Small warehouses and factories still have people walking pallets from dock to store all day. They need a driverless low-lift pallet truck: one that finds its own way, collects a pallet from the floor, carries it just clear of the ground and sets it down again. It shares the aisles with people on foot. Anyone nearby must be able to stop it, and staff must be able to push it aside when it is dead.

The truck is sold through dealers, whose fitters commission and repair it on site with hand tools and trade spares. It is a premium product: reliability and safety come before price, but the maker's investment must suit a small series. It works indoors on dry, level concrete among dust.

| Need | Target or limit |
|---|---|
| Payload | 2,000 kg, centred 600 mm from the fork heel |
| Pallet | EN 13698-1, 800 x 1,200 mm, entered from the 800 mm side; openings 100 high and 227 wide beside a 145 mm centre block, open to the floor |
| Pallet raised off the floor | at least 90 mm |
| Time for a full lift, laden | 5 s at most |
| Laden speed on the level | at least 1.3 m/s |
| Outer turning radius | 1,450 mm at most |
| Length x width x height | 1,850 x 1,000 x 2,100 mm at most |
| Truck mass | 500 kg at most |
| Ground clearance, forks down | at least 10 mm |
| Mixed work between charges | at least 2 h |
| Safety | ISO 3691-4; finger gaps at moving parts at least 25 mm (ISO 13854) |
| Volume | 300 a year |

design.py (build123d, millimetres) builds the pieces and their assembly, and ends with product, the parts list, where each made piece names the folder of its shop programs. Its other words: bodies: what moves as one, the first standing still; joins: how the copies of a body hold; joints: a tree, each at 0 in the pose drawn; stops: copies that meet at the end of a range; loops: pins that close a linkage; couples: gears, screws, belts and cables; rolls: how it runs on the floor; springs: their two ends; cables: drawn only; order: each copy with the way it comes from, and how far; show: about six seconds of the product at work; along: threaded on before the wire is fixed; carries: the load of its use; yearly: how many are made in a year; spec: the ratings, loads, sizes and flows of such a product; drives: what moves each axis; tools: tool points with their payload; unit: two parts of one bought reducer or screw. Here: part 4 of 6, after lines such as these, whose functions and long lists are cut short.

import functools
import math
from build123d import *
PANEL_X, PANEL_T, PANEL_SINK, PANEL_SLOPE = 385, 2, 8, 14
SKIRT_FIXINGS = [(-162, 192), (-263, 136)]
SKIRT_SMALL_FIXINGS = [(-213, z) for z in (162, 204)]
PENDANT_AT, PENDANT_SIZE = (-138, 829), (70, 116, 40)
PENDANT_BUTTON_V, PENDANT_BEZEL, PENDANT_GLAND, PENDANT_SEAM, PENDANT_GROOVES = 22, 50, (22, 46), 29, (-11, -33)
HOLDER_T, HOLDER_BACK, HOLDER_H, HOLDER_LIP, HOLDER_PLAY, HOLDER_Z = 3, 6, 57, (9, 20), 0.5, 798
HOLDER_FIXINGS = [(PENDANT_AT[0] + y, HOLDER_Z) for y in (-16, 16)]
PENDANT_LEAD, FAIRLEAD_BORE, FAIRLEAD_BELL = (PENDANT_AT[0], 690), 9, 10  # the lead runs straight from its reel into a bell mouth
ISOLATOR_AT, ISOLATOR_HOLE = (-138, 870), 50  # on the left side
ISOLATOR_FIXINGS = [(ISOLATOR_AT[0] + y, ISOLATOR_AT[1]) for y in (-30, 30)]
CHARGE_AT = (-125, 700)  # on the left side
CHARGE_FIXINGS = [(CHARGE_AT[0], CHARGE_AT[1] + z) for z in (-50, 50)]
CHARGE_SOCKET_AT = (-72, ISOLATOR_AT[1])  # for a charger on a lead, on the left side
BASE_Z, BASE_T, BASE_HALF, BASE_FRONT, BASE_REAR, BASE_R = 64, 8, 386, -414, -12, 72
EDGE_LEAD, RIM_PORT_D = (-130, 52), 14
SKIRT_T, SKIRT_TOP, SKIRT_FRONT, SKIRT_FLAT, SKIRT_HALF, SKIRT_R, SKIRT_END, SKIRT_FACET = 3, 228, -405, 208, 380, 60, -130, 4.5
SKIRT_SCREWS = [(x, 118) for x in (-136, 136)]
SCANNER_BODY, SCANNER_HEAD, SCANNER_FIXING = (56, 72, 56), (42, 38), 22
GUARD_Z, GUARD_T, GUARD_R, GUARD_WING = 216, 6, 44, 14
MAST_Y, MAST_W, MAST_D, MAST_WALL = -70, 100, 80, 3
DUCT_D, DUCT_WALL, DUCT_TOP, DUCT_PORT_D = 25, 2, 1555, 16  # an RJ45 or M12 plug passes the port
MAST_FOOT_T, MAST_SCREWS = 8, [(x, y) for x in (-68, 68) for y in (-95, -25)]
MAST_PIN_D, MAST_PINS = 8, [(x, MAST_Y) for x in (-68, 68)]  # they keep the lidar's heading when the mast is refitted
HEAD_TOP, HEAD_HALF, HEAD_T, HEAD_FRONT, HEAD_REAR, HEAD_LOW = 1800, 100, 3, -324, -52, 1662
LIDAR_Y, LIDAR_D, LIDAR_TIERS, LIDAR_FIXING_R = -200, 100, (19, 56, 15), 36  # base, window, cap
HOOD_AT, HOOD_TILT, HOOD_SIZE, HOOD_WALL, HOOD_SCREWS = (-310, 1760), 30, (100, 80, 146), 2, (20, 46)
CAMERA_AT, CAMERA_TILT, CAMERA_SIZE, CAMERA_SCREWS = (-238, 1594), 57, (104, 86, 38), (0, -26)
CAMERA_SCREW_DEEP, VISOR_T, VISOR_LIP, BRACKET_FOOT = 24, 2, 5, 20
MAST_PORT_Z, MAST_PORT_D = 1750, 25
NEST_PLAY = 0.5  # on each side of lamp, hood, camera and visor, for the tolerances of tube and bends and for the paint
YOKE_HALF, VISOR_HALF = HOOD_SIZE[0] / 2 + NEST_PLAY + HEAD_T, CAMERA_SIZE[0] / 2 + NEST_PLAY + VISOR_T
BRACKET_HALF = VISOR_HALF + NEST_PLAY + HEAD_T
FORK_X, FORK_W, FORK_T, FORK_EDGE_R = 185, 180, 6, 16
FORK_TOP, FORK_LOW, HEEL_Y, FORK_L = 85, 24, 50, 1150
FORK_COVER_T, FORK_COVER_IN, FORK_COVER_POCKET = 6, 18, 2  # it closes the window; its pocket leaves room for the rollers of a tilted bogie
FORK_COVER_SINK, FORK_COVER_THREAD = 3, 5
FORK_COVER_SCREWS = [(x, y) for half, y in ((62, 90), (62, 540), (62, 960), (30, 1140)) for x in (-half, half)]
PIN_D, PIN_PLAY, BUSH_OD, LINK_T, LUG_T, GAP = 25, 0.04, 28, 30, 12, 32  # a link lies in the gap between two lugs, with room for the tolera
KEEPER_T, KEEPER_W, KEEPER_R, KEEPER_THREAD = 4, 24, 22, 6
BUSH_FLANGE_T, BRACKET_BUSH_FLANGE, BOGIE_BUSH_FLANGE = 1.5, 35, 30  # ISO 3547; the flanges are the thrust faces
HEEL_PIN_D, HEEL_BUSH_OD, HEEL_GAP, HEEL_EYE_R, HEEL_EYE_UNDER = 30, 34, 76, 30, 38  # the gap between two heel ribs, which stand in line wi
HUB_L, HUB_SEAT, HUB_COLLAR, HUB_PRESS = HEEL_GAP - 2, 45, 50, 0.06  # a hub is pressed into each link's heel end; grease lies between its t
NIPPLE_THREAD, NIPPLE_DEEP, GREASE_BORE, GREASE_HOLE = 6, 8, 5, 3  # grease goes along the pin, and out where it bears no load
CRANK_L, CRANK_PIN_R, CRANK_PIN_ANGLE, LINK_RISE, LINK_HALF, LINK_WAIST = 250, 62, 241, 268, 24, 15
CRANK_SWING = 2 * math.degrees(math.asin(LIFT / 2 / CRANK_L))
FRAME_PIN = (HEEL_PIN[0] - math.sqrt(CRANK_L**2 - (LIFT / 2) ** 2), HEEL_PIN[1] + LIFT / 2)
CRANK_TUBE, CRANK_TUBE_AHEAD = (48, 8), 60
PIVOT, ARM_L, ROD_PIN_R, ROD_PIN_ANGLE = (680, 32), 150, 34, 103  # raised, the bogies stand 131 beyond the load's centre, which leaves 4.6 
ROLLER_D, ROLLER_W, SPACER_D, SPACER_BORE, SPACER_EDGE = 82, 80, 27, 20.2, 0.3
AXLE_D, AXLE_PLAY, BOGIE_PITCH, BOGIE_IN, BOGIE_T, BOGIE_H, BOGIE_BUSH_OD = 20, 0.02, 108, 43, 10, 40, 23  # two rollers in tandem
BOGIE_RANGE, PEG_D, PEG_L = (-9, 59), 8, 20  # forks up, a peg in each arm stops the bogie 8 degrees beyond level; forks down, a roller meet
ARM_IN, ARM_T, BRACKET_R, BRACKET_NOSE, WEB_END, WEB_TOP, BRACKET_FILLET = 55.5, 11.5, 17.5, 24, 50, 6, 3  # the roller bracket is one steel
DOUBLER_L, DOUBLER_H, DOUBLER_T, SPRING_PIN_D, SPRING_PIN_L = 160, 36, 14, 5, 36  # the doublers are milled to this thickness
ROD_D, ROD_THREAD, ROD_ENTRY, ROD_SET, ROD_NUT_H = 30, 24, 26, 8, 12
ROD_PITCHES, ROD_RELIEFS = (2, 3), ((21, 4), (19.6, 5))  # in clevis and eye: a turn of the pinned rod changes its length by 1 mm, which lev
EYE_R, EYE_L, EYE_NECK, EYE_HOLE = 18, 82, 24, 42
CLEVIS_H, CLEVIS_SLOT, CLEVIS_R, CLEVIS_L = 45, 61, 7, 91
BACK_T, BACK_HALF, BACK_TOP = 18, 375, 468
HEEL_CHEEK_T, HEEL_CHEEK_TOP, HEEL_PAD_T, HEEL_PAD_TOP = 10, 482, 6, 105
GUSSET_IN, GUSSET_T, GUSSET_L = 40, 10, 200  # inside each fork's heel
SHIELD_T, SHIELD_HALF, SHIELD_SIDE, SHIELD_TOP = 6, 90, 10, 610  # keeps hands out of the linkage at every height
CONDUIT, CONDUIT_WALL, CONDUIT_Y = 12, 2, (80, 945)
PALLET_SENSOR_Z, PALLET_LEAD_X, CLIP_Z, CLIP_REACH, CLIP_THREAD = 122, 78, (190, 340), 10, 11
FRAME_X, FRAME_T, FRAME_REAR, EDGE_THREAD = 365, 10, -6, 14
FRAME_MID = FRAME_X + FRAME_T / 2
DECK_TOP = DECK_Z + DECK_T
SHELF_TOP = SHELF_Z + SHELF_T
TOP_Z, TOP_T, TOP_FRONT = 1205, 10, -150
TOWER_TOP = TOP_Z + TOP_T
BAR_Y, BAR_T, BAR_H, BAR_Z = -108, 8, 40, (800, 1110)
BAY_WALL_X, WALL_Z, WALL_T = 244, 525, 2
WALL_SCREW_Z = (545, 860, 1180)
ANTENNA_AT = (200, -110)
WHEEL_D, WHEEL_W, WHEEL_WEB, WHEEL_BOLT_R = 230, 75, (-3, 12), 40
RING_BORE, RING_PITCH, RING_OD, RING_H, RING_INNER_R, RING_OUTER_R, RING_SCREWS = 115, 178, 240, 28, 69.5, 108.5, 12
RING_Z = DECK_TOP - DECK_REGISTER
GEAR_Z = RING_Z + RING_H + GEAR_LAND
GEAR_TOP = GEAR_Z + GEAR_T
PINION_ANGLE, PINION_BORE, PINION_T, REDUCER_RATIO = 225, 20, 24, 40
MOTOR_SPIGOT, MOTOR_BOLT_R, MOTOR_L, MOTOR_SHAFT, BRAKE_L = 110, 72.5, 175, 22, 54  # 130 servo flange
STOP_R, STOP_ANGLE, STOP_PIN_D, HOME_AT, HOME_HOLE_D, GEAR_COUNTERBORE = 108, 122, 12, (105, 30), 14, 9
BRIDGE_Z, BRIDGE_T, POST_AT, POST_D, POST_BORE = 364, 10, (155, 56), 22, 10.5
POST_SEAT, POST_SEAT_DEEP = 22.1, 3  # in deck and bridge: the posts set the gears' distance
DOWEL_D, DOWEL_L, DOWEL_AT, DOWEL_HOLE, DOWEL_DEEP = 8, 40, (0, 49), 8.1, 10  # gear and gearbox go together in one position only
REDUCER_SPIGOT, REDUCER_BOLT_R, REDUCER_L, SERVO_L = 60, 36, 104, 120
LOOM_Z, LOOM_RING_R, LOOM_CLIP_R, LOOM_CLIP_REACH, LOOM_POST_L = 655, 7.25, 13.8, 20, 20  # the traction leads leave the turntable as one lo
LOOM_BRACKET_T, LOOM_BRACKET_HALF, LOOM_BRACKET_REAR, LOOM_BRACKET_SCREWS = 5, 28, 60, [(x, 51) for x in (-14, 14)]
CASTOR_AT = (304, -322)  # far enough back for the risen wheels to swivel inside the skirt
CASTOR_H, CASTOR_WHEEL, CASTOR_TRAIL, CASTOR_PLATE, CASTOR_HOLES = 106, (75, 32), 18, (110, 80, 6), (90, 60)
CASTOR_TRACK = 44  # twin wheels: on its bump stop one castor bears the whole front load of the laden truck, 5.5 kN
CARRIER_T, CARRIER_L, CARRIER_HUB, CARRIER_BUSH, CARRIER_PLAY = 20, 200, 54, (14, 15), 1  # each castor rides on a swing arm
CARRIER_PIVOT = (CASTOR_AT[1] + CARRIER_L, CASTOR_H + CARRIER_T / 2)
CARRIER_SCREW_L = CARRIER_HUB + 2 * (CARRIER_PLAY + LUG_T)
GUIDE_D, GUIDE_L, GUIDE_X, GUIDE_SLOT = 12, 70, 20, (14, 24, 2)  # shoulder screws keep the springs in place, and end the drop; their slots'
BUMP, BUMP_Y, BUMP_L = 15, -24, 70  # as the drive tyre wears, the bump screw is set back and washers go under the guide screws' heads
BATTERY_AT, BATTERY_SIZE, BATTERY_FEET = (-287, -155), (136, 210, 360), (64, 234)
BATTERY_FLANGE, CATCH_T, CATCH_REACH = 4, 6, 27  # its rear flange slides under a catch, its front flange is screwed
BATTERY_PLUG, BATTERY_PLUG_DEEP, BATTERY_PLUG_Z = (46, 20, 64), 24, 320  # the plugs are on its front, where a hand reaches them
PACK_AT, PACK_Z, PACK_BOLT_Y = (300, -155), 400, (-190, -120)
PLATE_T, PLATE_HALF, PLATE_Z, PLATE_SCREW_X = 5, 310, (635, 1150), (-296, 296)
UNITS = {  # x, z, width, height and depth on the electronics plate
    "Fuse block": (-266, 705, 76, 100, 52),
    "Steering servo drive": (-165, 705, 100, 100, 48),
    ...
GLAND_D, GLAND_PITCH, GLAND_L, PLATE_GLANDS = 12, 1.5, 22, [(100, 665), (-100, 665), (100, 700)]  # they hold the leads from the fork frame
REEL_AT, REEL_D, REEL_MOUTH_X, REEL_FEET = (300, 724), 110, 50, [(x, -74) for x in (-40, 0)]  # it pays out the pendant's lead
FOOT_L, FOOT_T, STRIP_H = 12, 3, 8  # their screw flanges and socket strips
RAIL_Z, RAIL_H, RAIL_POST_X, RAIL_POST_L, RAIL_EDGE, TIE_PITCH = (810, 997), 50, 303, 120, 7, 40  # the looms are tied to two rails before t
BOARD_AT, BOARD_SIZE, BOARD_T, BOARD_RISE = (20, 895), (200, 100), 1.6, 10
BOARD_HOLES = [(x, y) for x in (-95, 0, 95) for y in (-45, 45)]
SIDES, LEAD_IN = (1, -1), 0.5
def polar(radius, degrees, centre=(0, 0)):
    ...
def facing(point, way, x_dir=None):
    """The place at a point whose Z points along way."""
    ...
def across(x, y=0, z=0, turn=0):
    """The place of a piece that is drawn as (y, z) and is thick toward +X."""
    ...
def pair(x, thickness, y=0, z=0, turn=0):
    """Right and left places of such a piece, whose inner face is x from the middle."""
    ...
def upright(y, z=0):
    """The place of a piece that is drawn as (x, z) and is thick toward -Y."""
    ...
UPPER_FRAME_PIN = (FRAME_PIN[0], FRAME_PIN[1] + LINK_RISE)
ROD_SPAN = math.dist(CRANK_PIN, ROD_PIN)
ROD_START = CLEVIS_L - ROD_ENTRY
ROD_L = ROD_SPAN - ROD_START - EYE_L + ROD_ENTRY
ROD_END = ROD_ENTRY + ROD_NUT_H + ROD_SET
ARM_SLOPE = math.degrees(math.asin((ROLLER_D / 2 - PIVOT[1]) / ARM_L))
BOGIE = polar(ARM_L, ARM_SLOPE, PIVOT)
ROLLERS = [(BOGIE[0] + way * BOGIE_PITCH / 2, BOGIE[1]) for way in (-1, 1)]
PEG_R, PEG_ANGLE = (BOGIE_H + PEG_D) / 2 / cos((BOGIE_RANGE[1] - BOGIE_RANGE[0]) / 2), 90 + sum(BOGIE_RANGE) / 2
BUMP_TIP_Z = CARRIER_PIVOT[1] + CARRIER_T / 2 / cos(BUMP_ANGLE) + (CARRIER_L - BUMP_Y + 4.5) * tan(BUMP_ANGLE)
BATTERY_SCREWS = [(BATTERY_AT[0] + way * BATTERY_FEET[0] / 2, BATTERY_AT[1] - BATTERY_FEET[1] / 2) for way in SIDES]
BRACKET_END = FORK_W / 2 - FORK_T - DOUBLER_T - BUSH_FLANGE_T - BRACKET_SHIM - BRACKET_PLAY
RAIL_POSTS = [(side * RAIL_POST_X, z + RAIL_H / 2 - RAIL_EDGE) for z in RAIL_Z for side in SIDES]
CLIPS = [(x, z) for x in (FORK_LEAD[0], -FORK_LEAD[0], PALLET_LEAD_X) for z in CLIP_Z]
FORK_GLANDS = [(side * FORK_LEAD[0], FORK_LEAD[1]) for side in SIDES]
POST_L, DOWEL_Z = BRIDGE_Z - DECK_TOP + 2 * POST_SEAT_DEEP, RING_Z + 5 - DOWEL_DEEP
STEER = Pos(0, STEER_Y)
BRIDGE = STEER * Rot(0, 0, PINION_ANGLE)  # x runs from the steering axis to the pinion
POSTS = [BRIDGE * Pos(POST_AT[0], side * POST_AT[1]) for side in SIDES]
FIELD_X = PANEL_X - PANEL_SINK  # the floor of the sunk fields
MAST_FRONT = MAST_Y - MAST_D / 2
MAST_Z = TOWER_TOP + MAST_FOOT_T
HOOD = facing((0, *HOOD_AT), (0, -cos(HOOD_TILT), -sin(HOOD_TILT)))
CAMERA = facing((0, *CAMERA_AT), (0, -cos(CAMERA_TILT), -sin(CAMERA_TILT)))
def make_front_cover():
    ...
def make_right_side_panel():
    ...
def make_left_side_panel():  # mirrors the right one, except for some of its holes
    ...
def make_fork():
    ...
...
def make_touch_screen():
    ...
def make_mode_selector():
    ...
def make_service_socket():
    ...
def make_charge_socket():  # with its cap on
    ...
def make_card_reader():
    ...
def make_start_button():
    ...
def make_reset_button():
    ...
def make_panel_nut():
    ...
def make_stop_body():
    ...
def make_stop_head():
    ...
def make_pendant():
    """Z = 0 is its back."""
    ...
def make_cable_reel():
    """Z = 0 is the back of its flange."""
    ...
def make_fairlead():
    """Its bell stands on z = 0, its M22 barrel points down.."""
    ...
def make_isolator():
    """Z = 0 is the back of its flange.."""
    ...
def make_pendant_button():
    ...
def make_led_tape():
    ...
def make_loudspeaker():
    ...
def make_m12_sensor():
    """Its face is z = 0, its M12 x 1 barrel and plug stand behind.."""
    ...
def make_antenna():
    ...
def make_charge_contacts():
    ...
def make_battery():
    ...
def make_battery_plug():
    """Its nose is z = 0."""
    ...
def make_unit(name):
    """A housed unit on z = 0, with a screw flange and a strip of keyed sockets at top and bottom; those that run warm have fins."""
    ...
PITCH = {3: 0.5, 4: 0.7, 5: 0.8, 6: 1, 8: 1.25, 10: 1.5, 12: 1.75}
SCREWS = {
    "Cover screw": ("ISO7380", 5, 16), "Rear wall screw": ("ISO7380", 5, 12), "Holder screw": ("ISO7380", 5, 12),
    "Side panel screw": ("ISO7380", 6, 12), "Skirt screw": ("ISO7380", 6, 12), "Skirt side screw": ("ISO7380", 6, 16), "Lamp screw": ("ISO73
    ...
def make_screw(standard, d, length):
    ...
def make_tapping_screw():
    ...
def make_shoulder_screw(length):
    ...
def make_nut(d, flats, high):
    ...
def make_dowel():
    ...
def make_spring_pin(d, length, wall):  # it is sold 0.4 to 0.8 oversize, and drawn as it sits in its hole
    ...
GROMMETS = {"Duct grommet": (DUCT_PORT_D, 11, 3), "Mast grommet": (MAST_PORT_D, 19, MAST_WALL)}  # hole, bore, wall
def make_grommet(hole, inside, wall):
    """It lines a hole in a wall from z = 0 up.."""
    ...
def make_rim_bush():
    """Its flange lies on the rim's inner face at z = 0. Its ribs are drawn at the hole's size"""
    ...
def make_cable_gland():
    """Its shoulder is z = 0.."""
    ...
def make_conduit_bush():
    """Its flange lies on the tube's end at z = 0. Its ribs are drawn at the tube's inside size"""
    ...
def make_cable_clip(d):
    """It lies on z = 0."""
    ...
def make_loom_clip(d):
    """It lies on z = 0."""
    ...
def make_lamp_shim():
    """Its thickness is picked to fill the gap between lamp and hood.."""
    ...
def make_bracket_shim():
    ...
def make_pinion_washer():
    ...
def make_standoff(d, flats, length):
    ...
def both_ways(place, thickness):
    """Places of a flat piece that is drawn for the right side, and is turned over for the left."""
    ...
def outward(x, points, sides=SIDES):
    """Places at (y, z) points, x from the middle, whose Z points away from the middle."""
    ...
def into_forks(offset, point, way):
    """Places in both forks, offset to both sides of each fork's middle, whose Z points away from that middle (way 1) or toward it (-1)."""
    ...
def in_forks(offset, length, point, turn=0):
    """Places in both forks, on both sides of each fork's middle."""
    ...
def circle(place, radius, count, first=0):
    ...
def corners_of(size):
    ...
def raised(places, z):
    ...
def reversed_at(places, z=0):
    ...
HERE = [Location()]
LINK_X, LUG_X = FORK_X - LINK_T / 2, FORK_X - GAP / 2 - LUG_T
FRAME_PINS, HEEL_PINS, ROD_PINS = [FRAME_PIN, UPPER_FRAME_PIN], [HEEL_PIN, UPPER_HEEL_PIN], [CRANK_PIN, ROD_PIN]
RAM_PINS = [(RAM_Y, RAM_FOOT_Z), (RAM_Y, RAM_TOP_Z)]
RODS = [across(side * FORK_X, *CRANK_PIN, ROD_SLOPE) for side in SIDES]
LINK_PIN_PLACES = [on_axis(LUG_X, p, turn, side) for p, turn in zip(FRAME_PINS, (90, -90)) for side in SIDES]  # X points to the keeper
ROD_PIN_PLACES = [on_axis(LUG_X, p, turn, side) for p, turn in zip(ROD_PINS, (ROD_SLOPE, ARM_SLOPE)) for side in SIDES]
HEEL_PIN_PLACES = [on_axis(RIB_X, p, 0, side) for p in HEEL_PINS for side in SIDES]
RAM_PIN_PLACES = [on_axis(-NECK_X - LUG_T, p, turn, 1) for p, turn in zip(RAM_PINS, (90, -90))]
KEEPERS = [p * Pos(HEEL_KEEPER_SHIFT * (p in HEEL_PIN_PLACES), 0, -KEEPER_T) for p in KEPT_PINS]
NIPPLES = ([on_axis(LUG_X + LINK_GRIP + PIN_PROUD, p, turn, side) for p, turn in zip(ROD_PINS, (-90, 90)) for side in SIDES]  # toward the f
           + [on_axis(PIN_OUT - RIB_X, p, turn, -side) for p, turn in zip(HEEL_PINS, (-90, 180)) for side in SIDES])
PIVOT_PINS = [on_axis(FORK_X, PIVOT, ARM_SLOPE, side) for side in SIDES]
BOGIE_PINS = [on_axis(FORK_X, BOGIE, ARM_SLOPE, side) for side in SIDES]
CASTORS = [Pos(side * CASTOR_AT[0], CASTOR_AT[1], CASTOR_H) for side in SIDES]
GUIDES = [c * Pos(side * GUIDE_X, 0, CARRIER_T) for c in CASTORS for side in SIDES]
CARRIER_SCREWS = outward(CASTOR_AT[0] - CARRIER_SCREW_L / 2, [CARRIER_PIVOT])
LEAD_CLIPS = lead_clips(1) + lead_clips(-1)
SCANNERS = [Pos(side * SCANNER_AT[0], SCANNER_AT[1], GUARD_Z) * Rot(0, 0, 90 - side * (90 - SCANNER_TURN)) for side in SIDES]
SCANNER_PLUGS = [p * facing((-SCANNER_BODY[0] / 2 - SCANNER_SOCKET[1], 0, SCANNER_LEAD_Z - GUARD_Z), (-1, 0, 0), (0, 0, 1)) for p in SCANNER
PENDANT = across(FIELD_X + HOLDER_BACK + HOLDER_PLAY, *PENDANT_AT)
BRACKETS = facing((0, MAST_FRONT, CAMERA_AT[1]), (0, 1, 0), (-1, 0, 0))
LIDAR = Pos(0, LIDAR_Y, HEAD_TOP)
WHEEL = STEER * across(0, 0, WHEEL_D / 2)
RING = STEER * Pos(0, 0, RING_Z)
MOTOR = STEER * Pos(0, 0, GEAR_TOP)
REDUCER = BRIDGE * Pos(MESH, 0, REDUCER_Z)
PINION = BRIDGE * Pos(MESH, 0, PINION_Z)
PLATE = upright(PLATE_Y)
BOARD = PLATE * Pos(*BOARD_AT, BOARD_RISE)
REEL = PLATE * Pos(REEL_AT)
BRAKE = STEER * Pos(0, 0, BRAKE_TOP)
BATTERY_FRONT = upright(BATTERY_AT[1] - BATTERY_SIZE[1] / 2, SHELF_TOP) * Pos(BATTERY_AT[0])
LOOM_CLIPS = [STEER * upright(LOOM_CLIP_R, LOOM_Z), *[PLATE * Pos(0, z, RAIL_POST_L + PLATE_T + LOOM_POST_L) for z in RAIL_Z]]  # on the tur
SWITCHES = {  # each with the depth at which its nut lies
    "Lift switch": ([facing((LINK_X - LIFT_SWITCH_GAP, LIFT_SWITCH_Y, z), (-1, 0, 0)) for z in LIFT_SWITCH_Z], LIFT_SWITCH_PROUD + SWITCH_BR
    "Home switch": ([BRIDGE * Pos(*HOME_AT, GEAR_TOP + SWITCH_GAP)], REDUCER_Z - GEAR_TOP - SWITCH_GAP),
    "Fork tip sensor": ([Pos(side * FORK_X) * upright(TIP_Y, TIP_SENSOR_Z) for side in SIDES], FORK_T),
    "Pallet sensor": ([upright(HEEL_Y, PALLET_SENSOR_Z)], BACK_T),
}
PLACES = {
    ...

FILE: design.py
    "Holder screw": outward(FIELD_X + HOLDER_T, HOLDER_FIXINGS, [1]),
    "Pendant": [PENDANT],
    "Pendant button": [PENDANT * Pos(0, PENDANT_BUTTON_V, PENDANT_SIZE[2])],
    "Fairlead": outward(FIELD_X, [PENDANT_LEAD], [1]),
    "Cable reel": [REEL],
    "Reel screw": [REEL * Pos(*p, 3) for p in REEL_FEET],
    "Isolator": outward(FIELD_X, [ISOLATOR_AT], [-1]),
    "Isolator screw": reversed_at(outward(FIELD_X, ISOLATOR_FIXINGS, [-1]), -PANEL_T),
    "Charge contacts": outward(FIELD_X, [CHARGE_AT], [-1]),
    "Charge socket": outward(FIELD_X, [CHARGE_SOCKET_AT], [-1]),
    "Contact block screw": reversed_at(outward(FIELD_X, CHARGE_FIXINGS, [-1]), -PANEL_T),
    "Rear wall": [upright(FRAME_REAR + WALL_T)],
    "Rear wall screw": [facing((side * FRAME_MID, FRAME_REAR + WALL_T, z), (0, 1, 0)) for side in SIDES for z in WALL_SCREW_Z],
    "Skirt": HERE,
    "Skirt screw": [upright(SKIRT_FRONT) * Pos(p) for p in SKIRT_SCREWS],
    "Skirt side screw": outward(SKIRT_HALF, SKIRT_FIXINGS),
    "Small skirt screw": outward(SKIRT_HALF, SKIRT_SMALL_FIXINGS),
    "Scanner guard": both_ways(Pos(0, 0, GUARD_Z), GUARD_T),
    "Corner scanner": SCANNERS,
    "Scanner plug": SCANNER_PLUGS,
    "Scanner screw": [p * Pos(0, way * SCANNER_FIXING, GUARD_T) for p in SCANNERS for way in SIDES],
    "Safety edge": HERE,
    "Rim bush": [across(BASE_HALF, *EDGE_LEAD)],
    # mast and head
    "Mast foot": [Pos(0, 0, TOWER_TOP)],
    "Mast screw": [Pos(*p, MAST_Z) for p in MAST_SCREWS],
    "Mast pin": [Pos(*p, (TOP_Z + MAST_Z) / 2) for p in MAST_PINS],
    "Mast": [Pos(0, MAST_Y, MAST_Z)],
    "Mast duct": [Pos(0, MAST_FRONT - DUCT_D / 2, MAST_Z)],
    "Duct cap": [Pos(0, MAST_FRONT - DUCT_D / 2, DUCT_TOP)],
    "Duct grommet": [Pos(0, MAST_FRONT - DUCT_D / 2, DUCT_TOP)],
    "Mast grommet": [upright(MAST_FRONT + MAST_WALL, MAST_PORT_Z)],
    "Head": [Pos(0, 0, HEAD_TOP)],
    "Head gusset": both_ways(upright(HEAD_REAR), HEAD_T),
    "Lamp yoke": [Pos(0, 0, HEAD_TOP - HEAD_T)],
    "Lamp hood": [HOOD],
    "Spot lamp": [HOOD],
    "Lamp shim": [HOOD * p for p in outward(HOOD_SIZE[0] / 2 - HOOD_WALL - NEST_PLAY, [(0, z) for z in HOOD_SCREWS])],
    "Lamp screw": [HOOD * p for p in outward(YOKE_HALF, [(0, z) for z in HOOD_SCREWS])],
    "Right camera bracket": [BRACKETS],
    "Left camera bracket": [BRACKETS],
    "Camera visor": [CAMERA * Pos(0, CAMERA_SIZE[1] / 2 + VISOR_T + 1) * Rot(-90, 0, 0)],
    "Camera": [CAMERA],
    "Camera screw": [CAMERA * p for p in outward(BRACKET_HALF, [(v, -CAMERA_SCREW_DEEP) for v in CAMERA_SCREWS])],
    "Lidar base": [LIDAR],
    "Lidar window": raised([LIDAR], LIDAR_TIERS[0]),
    "Lidar cap": raised([LIDAR], sum(LIDAR_TIERS[:2])),
    "Lidar screw": reversed_at(circle(LIDAR, LIDAR_FIXING_R, 4, 45), -HEAD_T),
    "Antenna": [Pos(side * ANTENNA_AT[0], ANTENNA_AT[1], TOWER_TOP) for side in SIDES],
    # fork frame
    "Fork": [Pos(side * FORK_X) for side in SIDES],
    "Fork cover": [Pos(side * FORK_X, 0, FORK_TOP) for side in SIDES],
    "Fork cover screw": [Pos(side * FORK_X + x, y, FORK_TOP + FORK_COVER_T - FORK_COVER_SINK) for side in SIDES for x, y in FORK_COVER_SCREWS],
    "Back plate": [upright(HEEL_Y)],
    "Hand shield": [upright(HEEL_Y - BACK_T + SHIELD_T)],
    "Guard lip": [upright(HEEL_Y - BACK_T)],
    "Fork conduit": [upright(CONDUIT_Y[1]) * Pos(p) for p in FORK_GLANDS],
    "Heel cheek": pair(BACK_HALF, HEEL_CHEEK_T),
    "Heel pad": pair(BACK_HALF + HEEL_CHEEK_T, HEEL_PAD_T),
    "Heel gusset": in_forks(GUSSET_IN, GUSSET_T, (0, 0)),
    "Heel rib": in_forks(HEEL_GAP / 2, LUG_T, (0, 0)),
    "Gooseneck": pair(NECK_X, LUG_T),
    "Pivot doubler": into_forks(FORK_W / 2 - FORK_T, PIVOT, -1),
    "Bracket bush": into_forks(FORK_W / 2 - FORK_T - DOUBLER_T, PIVOT, 1),
    "Bracket shim": into_forks(BRACKET_END, PIVOT, 1),
    "Pivot pin": PIVOT_PINS,
    "Flush nipple": into_forks(PIVOT_PIN_END, PIVOT, 1),
    "Spring pin": [p * Pos(0, 0, z) * Rot(90, 0, 0) for pins, (_, z) in zip((PIVOT_PINS, BOGIE_PINS), BRACKET_CROSS_HOLES) for p in pins]
    + [Pos(side * FORK_X + way * AXLE_HOLE, *p) for p in ROLLERS for side in SIDES for way in SIDES],
    "Cable gland": [upright(HEEL_Y - BACK_T) * Pos(p) for p in FORK_GLANDS] + reversed_at([upright(BAR_Y) * Pos(p) for p in PLATE_GLANDS]),
    "Conduit bush": [facing((x, y, z), (0, way, 0)) for x, z in FORK_GLANDS for y, way in zip(CONDUIT_Y, (-1, 1))],
    "Cable clip": [upright(HEEL_Y - BACK_T) * Pos(p) for p in CLIPS],
    "Lead clip": LEAD_CLIPS,
    "Clip screw": [upright(HEEL_Y - BACK_T) * Pos(x - CLIP_REACH, z, 2) for x, z in CLIPS] + [p * Pos(-CLIP_REACH, 0, 2) for p in LEAD_CLIPS],
    **{name: places for name, (places, _) in SWITCHES.items()},
    "Sensor nut": [p for places, depth in SWITCHES.values() for p in raised(places, depth)],
    # lift linkage
    "Crank arm": pair(LINK_X, LINK_T, *FRAME_PIN, -CRANK_SWING / 2),
    "Crank tube": [across(-LINK_X, *polar(CRANK_L - CRANK_TUBE_AHEAD, -CRANK_SWING / 2, FRAME_PIN))],
    "Upper link": pair(LINK_X, LINK_T, *UPPER_FRAME_PIN, -CRANK_SWING / 2),
    "Clevis": RODS,
    "Rod nut": [p * Pos(CLEVIS_L) * Rot(0, 90, 0) for p in RODS],
    "Push rod": [p * Pos(ROD_START) * Rot(0, 90, 0) for p in RODS],
    "Eye nut": [p * Pos(ROD_SPAN - EYE_L) * Rot(0, -90, 0) * Rot(0, 0, 30) for p in RODS],
    "Rod eye": [p * Pos(ROD_SPAN, 0, -LINK_T / 2) for p in RODS],
    "Roller bracket": [across(side * FORK_X, *PIVOT, ARM_SLOPE) for side in SIDES],
    "Heel hub": reversed_at(outward(FORK_X + HUB_L / 2, HEEL_PINS)),
    "Pivot bush": outward(LINK_X, FRAME_PINS),
    "Rod bush": outward(LINK_X, ROD_PINS),
    "Heel bush": [p for at in HEEL_PINS for p in into_forks(HUB_L / 2 - LINK_T, at, 1)],
    "Link pin": LINK_PIN_PLACES,
    "Rod pin": ROD_PIN_PLACES,
    "Heel pin": HEEL_PIN_PLACES,
    "Grease nipple": NIPPLES,
    "Pin keeper": KEEPERS,
    "Keeper screw": reversed_at([p * Pos(KEEPER_R) for p in KEEPERS]),
    "Bogie plate": in_forks(BOGIE_IN, BOGIE_T, BOGIE),
    "Bogie bush": into_forks(BOGIE_IN + BOGIE_T, BOGIE, -1),
    "Bogie pin": BOGIE_PINS,
    "Bogie peg": [facing((side * FORK_X + way * (ARM_IN + ARM_T - PEG_L / 2), *polar(PEG_R, PEG_ANGLE, BOGIE)), (way, 0, 0)) for side in SIDES for way in SIDES],
    "Roller axle": outward(FORK_X, ROLLERS),
    "Load roller": outward(FORK_X, ROLLERS),
    "Bearing outer ring": [p for roller in ROLLERS for p in in_forks(ROLLER_W / 2 - 14, 14, roller)],
    "Bearing inner ring": [p for roller in ROLLERS for p in in_forks(ROLLER_W / 2 - 14, 14, roller)],
    "Roller spacer": [p for roller in ROLLERS for p in in_forks(ROLLER_W / 2, SPACER_L, roller)],
    "Ram barrel": [Pos(0, *RAM_PINS[0])],
    "Ram plunger": [Pos(0, *RAM_PINS[1])],
    "Ram pin": RAM_PIN_PLACES,
    "Power pack": [Pos(*PACK_AT, PACK_Z)],
    "Power pack screw": outward(FRAME_X + FRAME_T, [(y, PACK_Z) for y in PACK_BOLT_Y], [1]),
    # drive and steering unit
    "Slewing outer ring": [RING],
    "Slewing inner ring": [RING],
    "Outer ring screw": raised(circle(RING, RING_OUTER_R, RING_SCREWS), RING_H - 8.6),
    "Inner ring screw": raised(circle(MOTOR, RING_INNER_R, RING_SCREWS), -GEAR_COUNTERBORE),
    "Gearbox case": [STEER],
    "Gearbox input": [STEER],
    "Gearbox shaft": [STEER],
    "Gearbox output": [STEER],
    "Drive wheel": [WHEEL],
    "Wheel screw": reversed_at([WHEEL * Pos(p) for p in wheel_bolts()], WHEEL_WEB[0]),
    "Gear dowel": [STEER * Pos(*DOWEL_AT, DOWEL_Z)],
    "Steering gear": raised([STEER], GEAR_Z),
    "Stop pin": [STEER * Pos(*p, GEAR_TOP) for p in GEAR_STOPS],
    "Traction stator": [MOTOR],
    "Traction rotor": [MOTOR],
    "Traction brake": raised([MOTOR], MOTOR_L),
    "Traction encoder": raised([MOTOR], MOTOR_L + BRAKE_L),
    "Motor screw": raised(circle(MOTOR, MOTOR_BOLT_R, 4, 45), 12),
    "Loom bracket": [BRAKE],
    "Loom bracket screw": [BRAKE * Pos(*p, LOOM_BRACKET_T) for p in LOOM_BRACKET_SCREWS],
    "Loom post": [p * Pos(-LOOM_CLIP_REACH, 0, -LOOM_POST_L) for p in LOOM_CLIPS],
    "Loom clamp": LOOM_CLIPS[::2],
    "Loom guide": LOOM_CLIPS[1:2],
    "Loom screw": [p * Pos(-LOOM_CLIP_REACH, 0, 2) for p in LOOM_CLIPS],
    "Steering bridge": raised([BRIDGE], BRIDGE_Z),
    "Bridge post": raised(POSTS, DECK_TOP - POST_SEAT_DEEP),
    "Bridge screw": raised(POSTS, REDUCER_Z),
    "Reducer case": [REDUCER],
    "Reducer input": [REDUCER],
    "Reducer output": [REDUCER],
    "Reducer screw": reversed_at(circle(REDUCER, REDUCER_BOLT_R, 4, 45), -BRIDGE_T),
    "Steering stator": raised([REDUCER], REDUCER_L),
    "Steering rotor": raised([REDUCER], REDUCER_L),
    "Steering pinion": [PINION],
    "Pinion key": [PINION * across(PINION_BORE / 2 - 3.5, 0, PINION_T / 2, 90)],
    "Pinion washer": reversed_at([PINION]),
    "Pinion screw": reversed_at([PINION], -3),
    # castors
    "Castor carrier": CASTORS,
    "Castor plate": CASTORS,
    "Castor fork": CASTORS,
    "Castor wheel": [p * across(way * CASTOR_TRACK / 2, CASTOR_TRAIL, CASTOR_WHEEL[0] / 2 - CASTOR_H) for p in CASTORS for way in SIDES],
    "Castor screw": reversed_at([p * Pos(q) for p in CASTORS for q in corners_of(CASTOR_HOLES)], -CASTOR_PLATE[2]),
    "Guide screw": GUIDES,
    "Shoulder screw": CARRIER_SCREWS,
    "Carrier nut": reversed_at(CARRIER_SCREWS),
    "Castor spring": GUIDES,
    "Carrier bush": [Pos(side * CASTOR_AT[0]) * p for side in SIDES for p in pair(CARRIER_HUB / 2 - CARRIER_BUSH[1], CARRIER_BUSH[1], *CARRIER_PIVOT)],
    "Bump stop screw": [p * Pos(0, BUMP_Y, BUMP_TIP_Z + BUMP_L - CASTOR_H) for p in CASTORS],
    "Bump stop nut": [p * Pos(0, BUMP_Y, SHELF_TOP - CASTOR_H) for p in CASTORS],
    # supply and electronics
    "Battery": [Pos(*BATTERY_AT, SHELF_TOP)],
    "Battery plug": [BATTERY_FRONT * Pos(0, BATTERY_PLUG_Z, -BATTERY_PLUG_DEEP)],
    "Battery screw": [Pos(*p, SHELF_TOP + BATTERY_FLANGE) for p in BATTERY_SCREWS],
    "Electronics plate": [upright(BAR_Y)],
    "Plate screw": [PLATE * Pos(x, z) for x in PLATE_SCREW_X for z in BAR_Z],
    **{name: [PLATE * Pos(x, z)] for name, (x, z, *_) in UNITS.items()},
    "Unit screw": [PLATE * Pos(*p, FOOT_T) for p in UNIT_SCREWS],
    "Rail post": [PLATE * Pos(p) for p in RAIL_POSTS],
    "Cable rail": [PLATE * Pos(0, z, RAIL_POST_L) for z in RAIL_Z],
    "Rail screw": [PLATE * Pos(*p, RAIL_POST_L + PLATE_T) for p in RAIL_POSTS],
    "Standoff": [PLATE * Pos(p) for p in BOARD_POSTS],
    "Vehicle controller": [BOARD],
    "Board screw": [BOARD * Pos(*p, BOARD_T) for p in BOARD_HOLES],
}


def placed(name, piece):
    return [place * piece for place in PLACES[name]]


def screws(name):
    return placed(name, make_screw(*SCREWS[name]))


if __name__ == "__main__":
    assembly = Compound(children=[
        *placed("Base plate", make_base_plate()),  # Base plate
        *placed("Bumper rim", make_bumper_rim()),  # Bumper rim
        *placed("Skid", make_skid()),  # Skid
        *placed("Castor guard", make_castor_guard()),  # Castor guard
        *placed("Cheek", make_cheek()),  # Cheek
        *placed("Front tie", make_front_tie()),  # Front tie
        *placed("Deck", make_deck()),  # Deck
        *placed("Deck beam", make_deck_beam()),  # Deck beam
        *placed("Pivot lug", make_pivot_lug()),  # Pivot lug
        *placed("Ram lug", make_ram_lug()),  # Ram lug
        *placed("Switch bracket", make_switch_bracket()),  # Switch bracket
        *placed("Castor lug", make_castor_lug()),  # Castor lug
        *placed("Shelf", make_shelf()),  # Shelf
        *placed("Battery catch", make_battery_catch()),  # Battery catch
        *placed("Side frame", make_side_frame()),  # Side frame
        *placed("Bay wall", make_bay_wall()),  # Bay wall
        *placed("Cross bar", make_cross_bar()),  # Cross bar
        *placed("Top plate", make_top_plate()),  # Top plate
        *placed("Lifting eye", make_lifting_eye()),  # Lifting eye
        *placed("Crown strip", make_crown_strip()),  # Crown strip
        *placed("Crown plate", make_crown_plate()),  # Crown plate
        *screws("Crown screw"),  # Crown screw
        *placed("Front cover", make_front_cover()),  # Front cover
        *screws("Cover screw"),  # Cover screw
        *placed("Screen panel", make_screen_panel()),  # Screen panel
        *screws("Screen panel screw"),  # Screen panel screw
        *placed("Touch screen", make_touch_screen()),  # Touch screen
        *screws("Screen screw"),  # Screen screw
        *placed("Mode selector", make_mode_selector()),  # Mode selector
        *placed("Service socket", make_service_socket()),  # Service socket
        *placed("Card reader", make_card_reader()),  # Card reader
        *placed("Start button", make_start_button()),  # Start button
        *placed("Reset button", make_reset_button()),  # Reset button
        *placed("Panel nut", make_panel_nut()),  # Panel nut
        *placed("Loudspeaker", make_loudspeaker()),  # Loudspeaker
        *screws("Speaker screw"),  # Speaker screw
        *placed("Right side panel", make_right_side_panel()),  # Right side panel
        *placed("Left side panel", make_left_side_panel()),  # Left side panel
        *screws("Side panel screw"),  # Side panel screw
        *screws("Side panel bolt"),  # Side panel bolt
        *placed("Light strip", make_light_strip()),  # Light strip
        *placed("Left light strip", make_left_light_strip()),  # Left light strip
        *placed("LED tape", make_led_tape()),  # LED tape
        *placed("Strip screw", make_tapping_screw()),  # Strip screw
        *placed("Stop button body", make_stop_body()),  # Stop button body
        *placed("Stop button head", make_stop_head()),  # Stop button head
        *placed("Pendant holder", make_pendant_holder()),  # Pendant holder
        *screws("Holder screw"),  # Holder screw
        *placed("Pendant", make_pendant()),  # Pendant

        *placed("Pendant button", make_pendant_button()),  # Pendant button
        *placed("Fairlead", make_fairlead()),  # Fairlead
        *placed("Cable reel", make_cable_reel()),  # Cable reel
        *screws("Reel screw"),  # Reel screw
        *placed("Isolator", make_isolator()),  # Isolator
        *screws("Isolator screw"),  # Isolator screw
        *placed("Charge contacts", make_charge_contacts()),  # Charge contacts
        *placed("Charge socket", make_charge_socket()),  # Charge socket
        *screws("Contact block screw"),  # Contact block screw
        *placed("Rear wall", make_rear_wall()),  # Rear wall
        *screws("Rear wall screw"),  # Rear wall screw
        *placed("Skirt", make_skirt()),  # Skirt
        *screws("Skirt screw"),  # Skirt screw
        *screws("Skirt side screw"),  # Skirt side screw
        *screws("Small skirt screw"),  # Small skirt screw
        *placed("Scanner guard", make_scanner_guard()),  # Scanner guard
        *placed("Corner scanner", make_corner_scanner()),  # Corner scanner
        *placed("Scanner plug", make_scanner_plug()),  # Scanner plug
        *screws("Scanner screw"),  # Scanner screw
        *placed("Safety edge", make_safety_edge()),  # Safety edge
        *placed("Rim bush", make_rim_bush()),  # Rim bush
        *placed("Mast foot", make_mast_foot()),  # Mast foot
        *screws("Mast screw"),  # Mast screw
        *placed("Mast pin", make_spring_pin(MAST_PIN_D, TOP_T + MAST_FOOT_T, 1.5)),  # Mast pin
        *placed("Mast", make_mast()),  # Mast
        *placed("Mast duct", make_mast_duct()),  # Mast duct
        *placed("Duct cap", make_duct_cap()),  # Duct cap
        *placed("Duct grommet", make_grommet(*GROMMETS["Duct grommet"])),  # Duct grommet
        *placed("Mast grommet", make_grommet(*GROMMETS["Mast grommet"])),  # Mast grommet
        *placed("Head", make_head()),  # Head
        *placed("Head gusset", make_head_gusset()),  # Head gusset
        *placed("Lamp yoke", make_lamp_yoke()),  # Lamp yoke
        *placed("Lamp hood", make_lamp_hood()),  # Lamp hood
        *placed("Spot lamp", make_spot_lamp()),  # Spot lamp
        *placed("Lamp shim", make_lamp_shim()),  # Lamp shim
        *screws("Lamp screw"),  # Lamp screw
        *placed("Right camera bracket", make_right_camera_bracket()),  # Right camera bracket
        *placed("Left camera bracket", make_left_camera_bracket()),  # Left camera bracket
        *placed("Camera visor", make_camera_visor()),  # Camera visor
        *placed("Camera", make_camera()),  # Camera
        *screws("Camera screw"),  # Camera screw
        *placed("Lidar base", make_lidar_base()),  # Lidar base
        *placed("Lidar window", make_lidar_window()),  # Lidar window
        *placed("Lidar cap", make_lidar_cap()),  # Lidar cap
        *screws("Lidar screw"),  # Lidar screw
        *placed("Antenna", make_antenna()),  # Antenna
        *placed("Fork", make_fork()),  # Fork
        *placed("Fork cover", make_fork_cover()),  # Fork cover
        *screws("Fork cover screw"),  # Fork cover screw
        *placed("Back plate", make_back_plate()),  # Back plate
        *placed("Hand shield", make_hand_shield()),  # Hand shield
        *placed("Guard lip", make_guard_lip()),  # Guard lip
        *placed("Fork conduit", make_fork_conduit()),  # Fork conduit
        *placed("Heel cheek", make_heel_cheek()),  # Heel cheek
        *placed("Heel pad", make_heel_pad()),  # Heel pad
        *placed("Heel gusset", make_heel_gusset()),  # Heel gusset
        *placed("Heel rib", make_heel_rib()),  # Heel rib
        *placed("Gooseneck", make_gooseneck()),  # Gooseneck
        *placed("Pivot doubler", make_pivot_doubler()),  # Pivot doubler
        *placed("Bracket bush", make_flanged_bush(PIN_D, BUSH_OD, FORK_T + DOUBLER_T, BRACKET_BUSH_FLANGE)),  # Bracket bush
        *placed("Bracket shim", make_bracket_shim()),  # Bracket shim
        *placed("Pivot pin", make_pin("Pivot pin")),  # Pivot pin
        *placed("Flush nipple", make_flush_nipple()),  # Flush nipple
        *placed("Spring pin", make_spring_pin(SPRING_PIN_D, SPRING_PIN_L, 1)),  # Spring pin
        *placed("Cable gland", make_cable_gland()),  # Cable gland
        *placed("Conduit bush", make_conduit_bush()),  # Conduit bush
        *placed("Cable clip", make_cable_clip(4)),  # Cable clip
        *placed("Lead clip", make_cable_clip(5)),  # Lead clip
        *screws("Clip screw"),  # Clip screw
        *placed("Lift switch", make_m12_sensor()),  # Lift switch
        *placed("Home switch", make_m12_sensor()),  # Home switch
        *placed("Fork tip sensor", make_m12_sensor()),  # Fork tip sensor
        *placed("Pallet sensor", make_m12_sensor()),  # Pallet sensor
        *placed("Sensor nut", make_nut(12, 18, 6)),  # Sensor nut
        *placed("Crank arm", make_crank_arm()),  # Crank arm
        *placed("Crank tube", make_crank_tube()),  # Crank tube
        *placed("Upper link", make_upper_link()),  # Upper link
        *placed("Clevis", make_clevis()),  # Clevis
        *placed("Rod nut", make_nut(ROD_THREAD, 36, ROD_NUT_H)),  # Rod nut
        *placed("Eye nut", make_nut(ROD_THREAD, 36, ROD_NUT_H)),  # Eye nut
        *placed("Push rod", make_push_rod()),  # Push rod
        *placed("Rod eye", make_rod_eye()),  # Rod eye
        *placed("Roller bracket", make_roller_bracket()),  # Roller bracket
        *placed("Heel hub", make_heel_hub()),  # Heel hub
        *placed("Pivot bush", make_bush(PIN_D, BUSH_OD, LINK_T)),  # Pivot bush
        *placed("Rod bush", make_bush(PIN_D, BUSH_OD, LINK_T)),  # Rod bush
        *placed("Heel bush", make_bush(HEEL_PIN_D, HEEL_BUSH_OD, LINK_T)),  # Heel bush
        *placed("Link pin", make_pin("Link pin")),  # Link pin
        *placed("Rod pin", make_pin("Rod pin")),  # Rod pin
        *placed("Heel pin", make_pin("Heel pin")),  # Heel pin
        *placed("Grease nipple", make_grease_nipple()),  # Grease nipple
        *placed("Pin keeper", make_pin_keeper()),  # Pin keeper
        *screws("Keeper screw"),  # Keeper screw
        *placed("Bogie plate", make_bogie_plate()),  # Bogie plate
        *placed("Bogie bush", make_flanged_bush(AXLE_D, BOGIE_BUSH_OD, BOGIE_T, BOGIE_BUSH_FLANGE)),  # Bogie bush
        *placed("Bogie pin", make_pin("Bogie pin")),  # Bogie pin
        *placed("Bogie peg", make_spring_pin(PEG_D, PEG_L, 1.5)),  # Bogie peg
        *placed("Roller axle", make_pin("Roller axle")),  # Roller axle
        *placed("Load roller", make_load_roller()),  # Load roller
        *placed("Bearing outer ring", make_bearing_outer()),  # Bearing outer ring
        *placed("Bearing inner ring", make_bearing_inner()),  # Bearing inner ring
        *placed("Roller spacer", make_roller_spacer()),  # Roller spacer
        *placed("Ram barrel", make_ram_barrel()),  # Ram barrel
        *placed("Ram plunger", make_ram_plunger()),  # Ram plunger
        *placed("Ram pin", make_pin("Ram pin")),  # Ram pin
        *placed("Power pack", make_power_pack()),  # Power pack
        *screws("Power pack screw"),  # Power pack screw
        *placed("Slewing outer ring", make_slewing_outer_ring()),  # Slewing outer ring
        *placed("Slewing inner ring", make_slewing_inner_ring()),  # Slewing inner ring
        *screws("Outer ring screw"),  # Outer ring screw
        *screws("Inner ring screw"),  # Inner ring screw
        *placed("Gearbox case", make_gearbox_case()),  # Gearbox case
        *placed("Gearbox input", make_gearbox_input()),  # Gearbox input
        *placed("Gearbox shaft", make_gearbox_shaft()),  # Gearbox shaft
        *placed("Gearbox output", make_gearbox_output()),  # Gearbox output
        *placed("Drive wheel", make_drive_wheel()),  # Drive wheel
        *screws("Wheel screw"),  # Wheel screw
        *placed("Gear dowel", make_dowel()),  # Gear dowel
        *placed("Steering gear", make_steering_gear()),  # Steering gear
        *placed("Stop pin", make_spring_pin(STOP_PIN_D, 40, 2.5)),  # Stop pin
        *placed("Traction stator", make_traction_stator()),  # Traction stator
        *placed("Traction rotor", make_traction_rotor()),  # Traction rotor
        *placed("Traction brake", make_traction_brake()),  # Traction brake
        *placed("Traction encoder", make_traction_encoder()),  # Traction encoder
        *screws("Motor screw"),  # Motor screw
        *placed("Loom bracket", make_loom_bracket()),  # Loom bracket
        *screws("Loom bracket screw"),  # Loom bracket screw
        *placed("Loom post", make_standoff(6, 10, LOOM_POST_L)),  # Loom post
        *placed("Loom clamp", make_loom_clip(22)),  # Loom clamp
        *placed("Loom guide", make_loom_clip(25)),  # Loom guide
        *screws("Loom screw"),  # Loom screw
        *placed("Steering bridge", make_steering_bridge()),  # Steering bridge
        *placed("Bridge post", make_bridge_post()),  # Bridge post
        *screws("Bridge screw"),  # Bridge screw
        *placed("Reducer case", make_reducer_case()),  # Reducer case
        *placed("Reducer input", make_reducer_input()),  # Reducer input
        *placed("Reducer output", make_reducer_output()),  # Reducer output
        *screws("Reducer screw"),  # Reducer screw
        *placed("Steering stator", make_steering_stator()),  # Steering stator
        *placed("Steering rotor", make_steering_rotor()),  # Steering rotor
        *placed("Steering pinion", make_steering_pinion()),  # Steering pinion
        *placed("Pinion key", make_pinion_key()),  # Pinion key
        *placed("Pinion washer", make_pinion_washer()),  # Pinion washer
        *screws("Pinion screw"),  # Pinion screw
        *placed("Castor carrier", make_castor_carrier()),  # Castor carrier
        *placed("Castor plate", make_castor_plate()),  # Castor plate
        *placed("Castor fork", make_castor_fork()),  # Castor fork
        *placed("Castor wheel", make_castor_wheel()),  # Castor wheel
        *screws("Castor screw"),  # Castor screw
        *placed("Guide screw", make_shoulder_screw(GUIDE_L)),  # Guide screw
        *placed("Shoulder screw", make_shoulder_screw(CARRIER_SCREW_L)),  # Shoulder screw
        *placed("Carrier nut", make_nut(10, 16, 11.4)),  # Carrier nut
        *placed("Castor spring", make_castor_spring()),  # Castor spring
        *placed("Carrier bush", make_bush(GUIDE_D, *CARRIER_BUSH)),  # Carrier bush
        *screws("Bump stop screw"),  # Bump stop screw
        *placed("Bump stop nut", make_nut(10, 16, 5)),  # Bump stop nut
        *placed("Battery", make_battery()),  # Battery
        *placed("Battery plug", make_battery_plug()),  # Battery plug
        *screws("Battery screw"),  # Battery screw
        *placed("Electronics plate", make_electronics_plate()),  # Electronics plate
        *screws("Plate screw"),  # Plate screw
        *placed("Fuse block", make_unit("Fuse block")),  # Fuse block
        *placed("Steering servo drive", make_unit("Steering servo drive")),  # Steering servo drive
        *placed("Traction servo drive", make_unit("Traction servo drive")),  # Traction servo drive
        *placed("Main contactor", make_unit("Main contactor")),  # Main contactor
        *placed("Pump contactor", make_unit("Pump contactor")),  # Pump contactor
        *placed("Charge contactor", make_unit("Charge contactor")),  # Charge contactor
        *placed("Converter 24 V", make_unit("Converter 24 V")),  # Converter 24 V
        *placed("Safety controller", make_unit("Safety controller")),  # Safety controller
        *placed("Converter 12 V", make_unit("Converter 12 V")),  # Converter 12 V
        *placed("Navigation computer", make_unit("Navigation computer")),  # Navigation computer
        *placed("Ethernet switch", make_unit("Ethernet switch")),  # Ethernet switch
        *screws("Unit screw"),  # Unit screw
        *placed("Rail post", make_standoff(6, 10, RAIL_POST_L)),  # Rail post
        *placed("Cable rail", make_cable_rail()),  # Cable rail
        *screws("Rail screw"),  # Rail screw
        *placed("Standoff", make_standoff(3, 5.5, BOARD_RISE)),  # Standoff
        *placed("Vehicle controller", make_vehicle_controller()),  # Vehicle controller
        *screws("Board screw"),  # Board screw
    ])

# ================================================================ pieces
def copies(*names, side=0, at=None):
    """Names of the copies of pieces: all, those on one side, or those on the pins at some (y, z)."""
    return [f"{name}-{k + 1}" for name in names for k, place in enumerate(PLACES[name]) for p in [place.position]
            if p.X * side >= 0 and (at is None or any(math.dist((p.Y, p.Z), q) < 0.1 for q in at))]


def made(material, finish, *names, **words):
    return {name: {"folder": name.lower().replace(" ", "_"), "material": material, "finish": finish, **words} for name in names}


def bought(name, finish, grams, *threads, material="steel"):
    return {"bought": name, "finish": finish, "material": material, "grams": grams, **({"threads": sum(threads, [])} if threads else {})}


def threads(d, places, start, end, male=False, pitch=None):
    """Threads along the Z of places."""
    return [{"male": male, "d": d, "pitch": pitch or PITCH[d], "from": list((p * Pos(0, 0, start)).position), "to": list((p * Pos(0, 0, end)).position)} for p in places]


def tapped_for(screw, piece, grip, depth):
    """The tapped holes of a bought piece, under those screws that go into its first copy through a grip."""
    home = PLACES[piece][0].inverse()
    count = len(PLACES[screw]) // len(PLACES[piece])
    return threads(SCREWS[screw][1], [home * p for p in PLACES[screw][:count]], -grip, -grip - depth)


S355, S235, DC01, PIN_STEEL = "structural steel S355", "mild steel S235", "steel DC01", "alloy steel 42CrMo4"
BLACK, PLASTIC, GREY, ZINC = "black paint", "black plastic", "grey paint", "zinc steel"
DRIVE_FRAME = ["Base plate", "Bumper rim", "Skid", "Castor guard", "Cheek", "Front tie", "Deck", "Deck beam", "Pivot lug", "Ram lug", "Switch bracket", "Castor lug", "Shelf", "Side frame", "Bay wall",
               "Battery catch", "Cross bar", "Top plate", "Lifting eye", "Crown strip"]
FORK_FRAME = ["Fork", "Back plate", "Hand shield", "Heel cheek", "Heel pad", "Heel gusset", "Heel rib", "Gooseneck", "Pivot doubler", "Fork conduit"]
MAST = ["Mast foot", "Mast", "Mast duct", "Duct cap", "Head", "Head gusset", "Lamp yoke", "Right camera bracket", "Left camera bracket"]
GEARBOX = "vertical wheel gearbox 24:1, spur and bevel stage, taper bearings, oil filled"
SLEWING_RING = "crossed roller slewing bearing 115 x 240 x 28, sealed"
TRACTION_MOTOR = "servo motor 48 V 1500 W, 3000 rpm, 130 flange, with 16 N m spring brake, latching hand release and safety encoder"
STEERING_MOTOR = "servo gear motor 48 V 400 W, 3000 rpm, absolute safety encoder, planetary reducer 40:1, 20 mm keyed shaft"
RAM = "single-acting hydraulic cylinder, 50 plunger x 120 stroke, 250 bar"
CASTOR = "twin-wheel swivel castor 75 x 2 x 32, cast polyurethane on steel, forged head with taper bearing, plate 110 x 80, 600 kg"
BIMETAL = "steel-backed bronze with grease grooves, 140 MPa"
LIDAR_NAME = "360 degree navigation lidar 24 V 8 W, Ethernet"
STOP_BUTTON = "emergency stop button 22 mm, twist release, 2 NC"
PENDANT_NAME = "control pendant 24 V with stop button and four keys"
M22 = threads(22, HERE, 0, -14, True, 1.5)
M12 = threads(12, HERE, 0.5, 34, True, 1)
UNIT_NAMES = {
    "Fuse block": ("fuse and distribution block 80 V, fuses 100 A, 63 A, 50 A, 35 A, 25 A, 20 A and 15 A", 450),
    "Steering servo drive": ("servo drive 48 V 15 A, 30 A peak, CANopen, safe torque off", 450),
    "Traction servo drive": ("servo drive 48 V 50 A, 100 A peak, CANopen, safe stop 1 and torque off, brake output", 1100),
    "Main contactor": ("DC contactor 80 V 150 A, coil 24 V 0.4 A, mirror contact, precharge resistor", 450),
    "Pump contactor": ("DC contactor 80 V 100 A, coil 24 V 0.4 A", 400),
    "Charge contactor": ("DC contactor 80 V 100 A, coil 24 V 0.4 A", 400),
    "Converter 24 V": ("DC-DC converter 48 V to 24 V 10 A, with fused outputs", 600),
    "Safety controller": ("safety controller 24 V, two channels, PL d, with speed and angle monitor for two encoders", 600),
    "Converter 12 V": ("DC-DC converter 48 V to 12 V 8 A", 400),
    "Navigation computer": ("fanless navigation computer 12 V 40 W, with Wi-Fi, 4G and CAN", 1600),
    "Ethernet switch": ("Ethernet switch 24 V 5 W, 8 ports", 400),
}

PIECES = {
    **made("ABS", "#1c7cf0 paint", "Front cover"),
    **made("ABS", PLASTIC, "Crown plate"),
    **made(DC01, BLACK, "Right side panel", "Left side panel", "Rear wall", "Camera visor"),
    **made("PA12", PLASTIC, "Pendant holder"),
    **made("PC", "#2fb862 plastic", "Light strip", "Left light strip"),
    **made(S235, BLACK, "Skirt", "Scanner guard", "Screen panel", "Lamp hood", *MAST),
    **made(S355, BLACK, *DRIVE_FRAME, *FORK_FRAME, "Fork cover", "Crank arm", "Crank tube", "Upper link", "Bogie plate"),
    **made("alloy steel 42CrMo4", BLACK, "Roller bracket"),
    **made(S355, ZINC, "Heel hub"),
    **made(S355, ZINC, "Push rod", threads=[threads(ROD_THREAD, [end], 0, ROD_END - wide, True, pitch)[0] for end, pitch, (_, wide) in zip([Location(), Pos(0, 0, ROD_L) * Rot(180, 0, 0)], ROD_PITCHES, ROD_RELIEFS)]),
    **made(S355, ZINC, "Rod eye", threads=threads(ROD_THREAD, [facing((-EYE_L, 0, LINK_T / 2), (1, 0, 0))], 0, ROD_ENTRY + ROD_SET, False, ROD_PITCHES[1])),
    **made(S355, ZINC, "Clevis", threads=threads(ROD_THREAD, [Rot(0, 90, 0)], CLEVIS_SLOT, CLEVIS_L, False, ROD_PITCHES[0])),
    **made(S235, ZINC, "Steering bridge", "Bridge post", "Castor carrier", "Roller spacer", "Pin keeper", "Loom bracket"),
    **made(PIN_STEEL, "steel", *PINS),
    **made("steel C45", "blackened steel", "Steering gear", "Steering pinion"),
    **made("spring steel", "steel", "Castor spring"),
    **made("aluminium 5052-H32", "aluminium", "Electronics plate", "Cable rail"),
    **made("FR4", "green plastic", "Vehicle controller"),
    # drive and steering unit
    "Drive wheel": bought("drive wheel 230 x 75, polyurethane on cast iron, 5 holes", "#b98a4a plastic", 8500),
    "Gearbox case": bought(GEARBOX, GREY, 16000, tapped_for("Inner ring screw", "Gearbox case", GEAR_TOP - GEAR_COUNTERBORE - RING_Z, 17)),
    "Gearbox input": bought(GEARBOX, "steel", 350),
    "Gearbox shaft": bought(GEARBOX, "steel", 1800),
    "Gearbox output": bought(GEARBOX, "steel", 4000, tapped_for("Wheel screw", "Gearbox output", WHEEL_WEB[1] - WHEEL_WEB[0], 22)),
    "Traction stator": bought(TRACTION_MOTOR, BLACK, 5600),
    "Traction rotor": bought(TRACTION_MOTOR, "steel", 2300),
    "Traction brake": bought(TRACTION_MOTOR, ZINC, 2750, tapped_for("Loom bracket screw", "Traction brake", LOOM_BRACKET_T, 10)),
    "Traction encoder": bought(TRACTION_MOTOR, PLASTIC, 200),
    "Slewing outer ring": bought(SLEWING_RING, "steel", 3971),
    "Slewing inner ring": bought(SLEWING_RING, "steel", 2829),
    "Reducer case": bought(STEERING_MOTOR, "aluminium", 1600, tapped_for("Reducer screw", "Reducer case", BRIDGE_T, 13)),
    "Reducer input": bought(STEERING_MOTOR, "steel", 100),
    "Reducer output": bought(STEERING_MOTOR, "steel", 900, tapped_for("Pinion screw", "Reducer output", 3.5, 18)),
    "Steering stator": bought(STEERING_MOTOR, BLACK, 1000),
    "Steering rotor": bought(STEERING_MOTOR, "steel", 400),
    "Pinion key": bought("parallel key DIN6885 A 6 x 6 x 20, steel C45", "steel", 5),
    "Pinion washer": bought("shaft end washer 6.6 x 28 x 3", ZINC, 14),
    "Stop pin": bought("slotted spring pin ISO 8752 12 x 40, heavy duty", "blackened steel", 22),
    "Gear dowel": {"bought": f"ISO2338 {DOWEL_D}x{DOWEL_L}"},
    "Mast pin": bought("slotted spring pin ISO 8752 8 x 18, heavy duty", "blackened steel", 4),
    # lift and running gear
    "Ram barrel": bought(RAM, BLACK, 2400),
    "Ram plunger": bought(RAM, "chrome", 4300),
    "Power pack": bought("hydraulic power pack 48 V 1200 W, 1.2 cc gear pump, 1 l tank, 140 bar relief, 24 V lowering valve with hand override and 4 l/min compensated flow control", GREY, 9000, tapped_for("Power pack screw", "Power pack", FRAME_T, 20)),
    "Load roller": bought("load roller 82 x 80, polyurethane on steel, seats for 6204", "#c99a5b plastic", 1150),
    "Bearing outer ring": {"bought": "BEARING 6204"},
    "Bearing inner ring": {"bought": "BEARING 6204"},
    "Pivot bush": bought("wrapped composite bush 25 x 28 x 30", "bronze", 28),
    "Rod bush": bought(f"wrapped bimetal bush 25 x 28 x 30, {BIMETAL}", "bronze", 29),
    "Heel bush": bought(f"wrapped bimetal bush 30 x 34 x 30, {BIMETAL}", "bronze", 47),
    "Bracket bush": bought(f"flanged bimetal bush 25 x 28 x 21.5, flange 35, {BIMETAL}", "bronze", 25),
    "Bracket shim": bought("shim ring DIN 988 25 x 35 x 0.5", "steel", 1.8),
    "Bogie bush": bought("wrapped bush with flange, ISO 3547, 20 x 23 x 11.5, steel with PTFE lining", "bronze", 12),
    "Grease nipple": bought("grease nipple M6, DIN 71412 C, 90 degrees", ZINC, 8, threads(NIPPLE_THREAD, HERE, 0, -5.5, True)),
    "Flush nipple": bought("funnel grease nipple M6, DIN 3405 A", ZINC, 2, threads(NIPPLE_THREAD, HERE, 0, -6, True)),
    "Guard lip": bought("self-adhesive lip profile 14 x 31, 60 Shore A, cut to 1.7 m", "black rubber", 200, material="rubber EPDM"),
    "Carrier bush": bought("wrapped composite bush 12 x 14 x 15", "bronze", 4.5),
    "Spring pin": bought("slotted spring pin ISO 8752 5 x 36, heavy duty", "blackened steel", 3.3),
    "Bogie peg": bought("slotted spring pin ISO 8752 8 x 20, heavy duty", "blackened steel", 4.5),
    "Rod nut": {"bought": "ISO4035 M24x2"},
    "Eye nut": {"bought": "ISO4035 M24"},
    "Carrier nut": {"bought": "ISO7040 M10"},
    "Bump stop nut": {"bought": "ISO4035 M10"},
    "Castor plate": bought(CASTOR, ZINC, 640),
    "Castor fork": bought(CASTOR, ZINC, 530),
    "Castor wheel": bought(CASTOR, PLASTIC, 450),
    "Shoulder screw": bought("shoulder screw 12 x 80, M10, ISO 7379, 12.9", "blackened steel", 94, threads(10, HERE, -3, -16, True)),
    "Guide screw": bought("shoulder screw 12 x 70, M10, ISO 7379, 12.9", "blackened steel", 85, threads(10, HERE, -3, -16, True)),
    # sensors and controls
    "Safety edge": bought("safety edge 24 x 34 with 8k2 end resistor, self-adhesive", "black rubber", 750, material="rubber EPDM"),
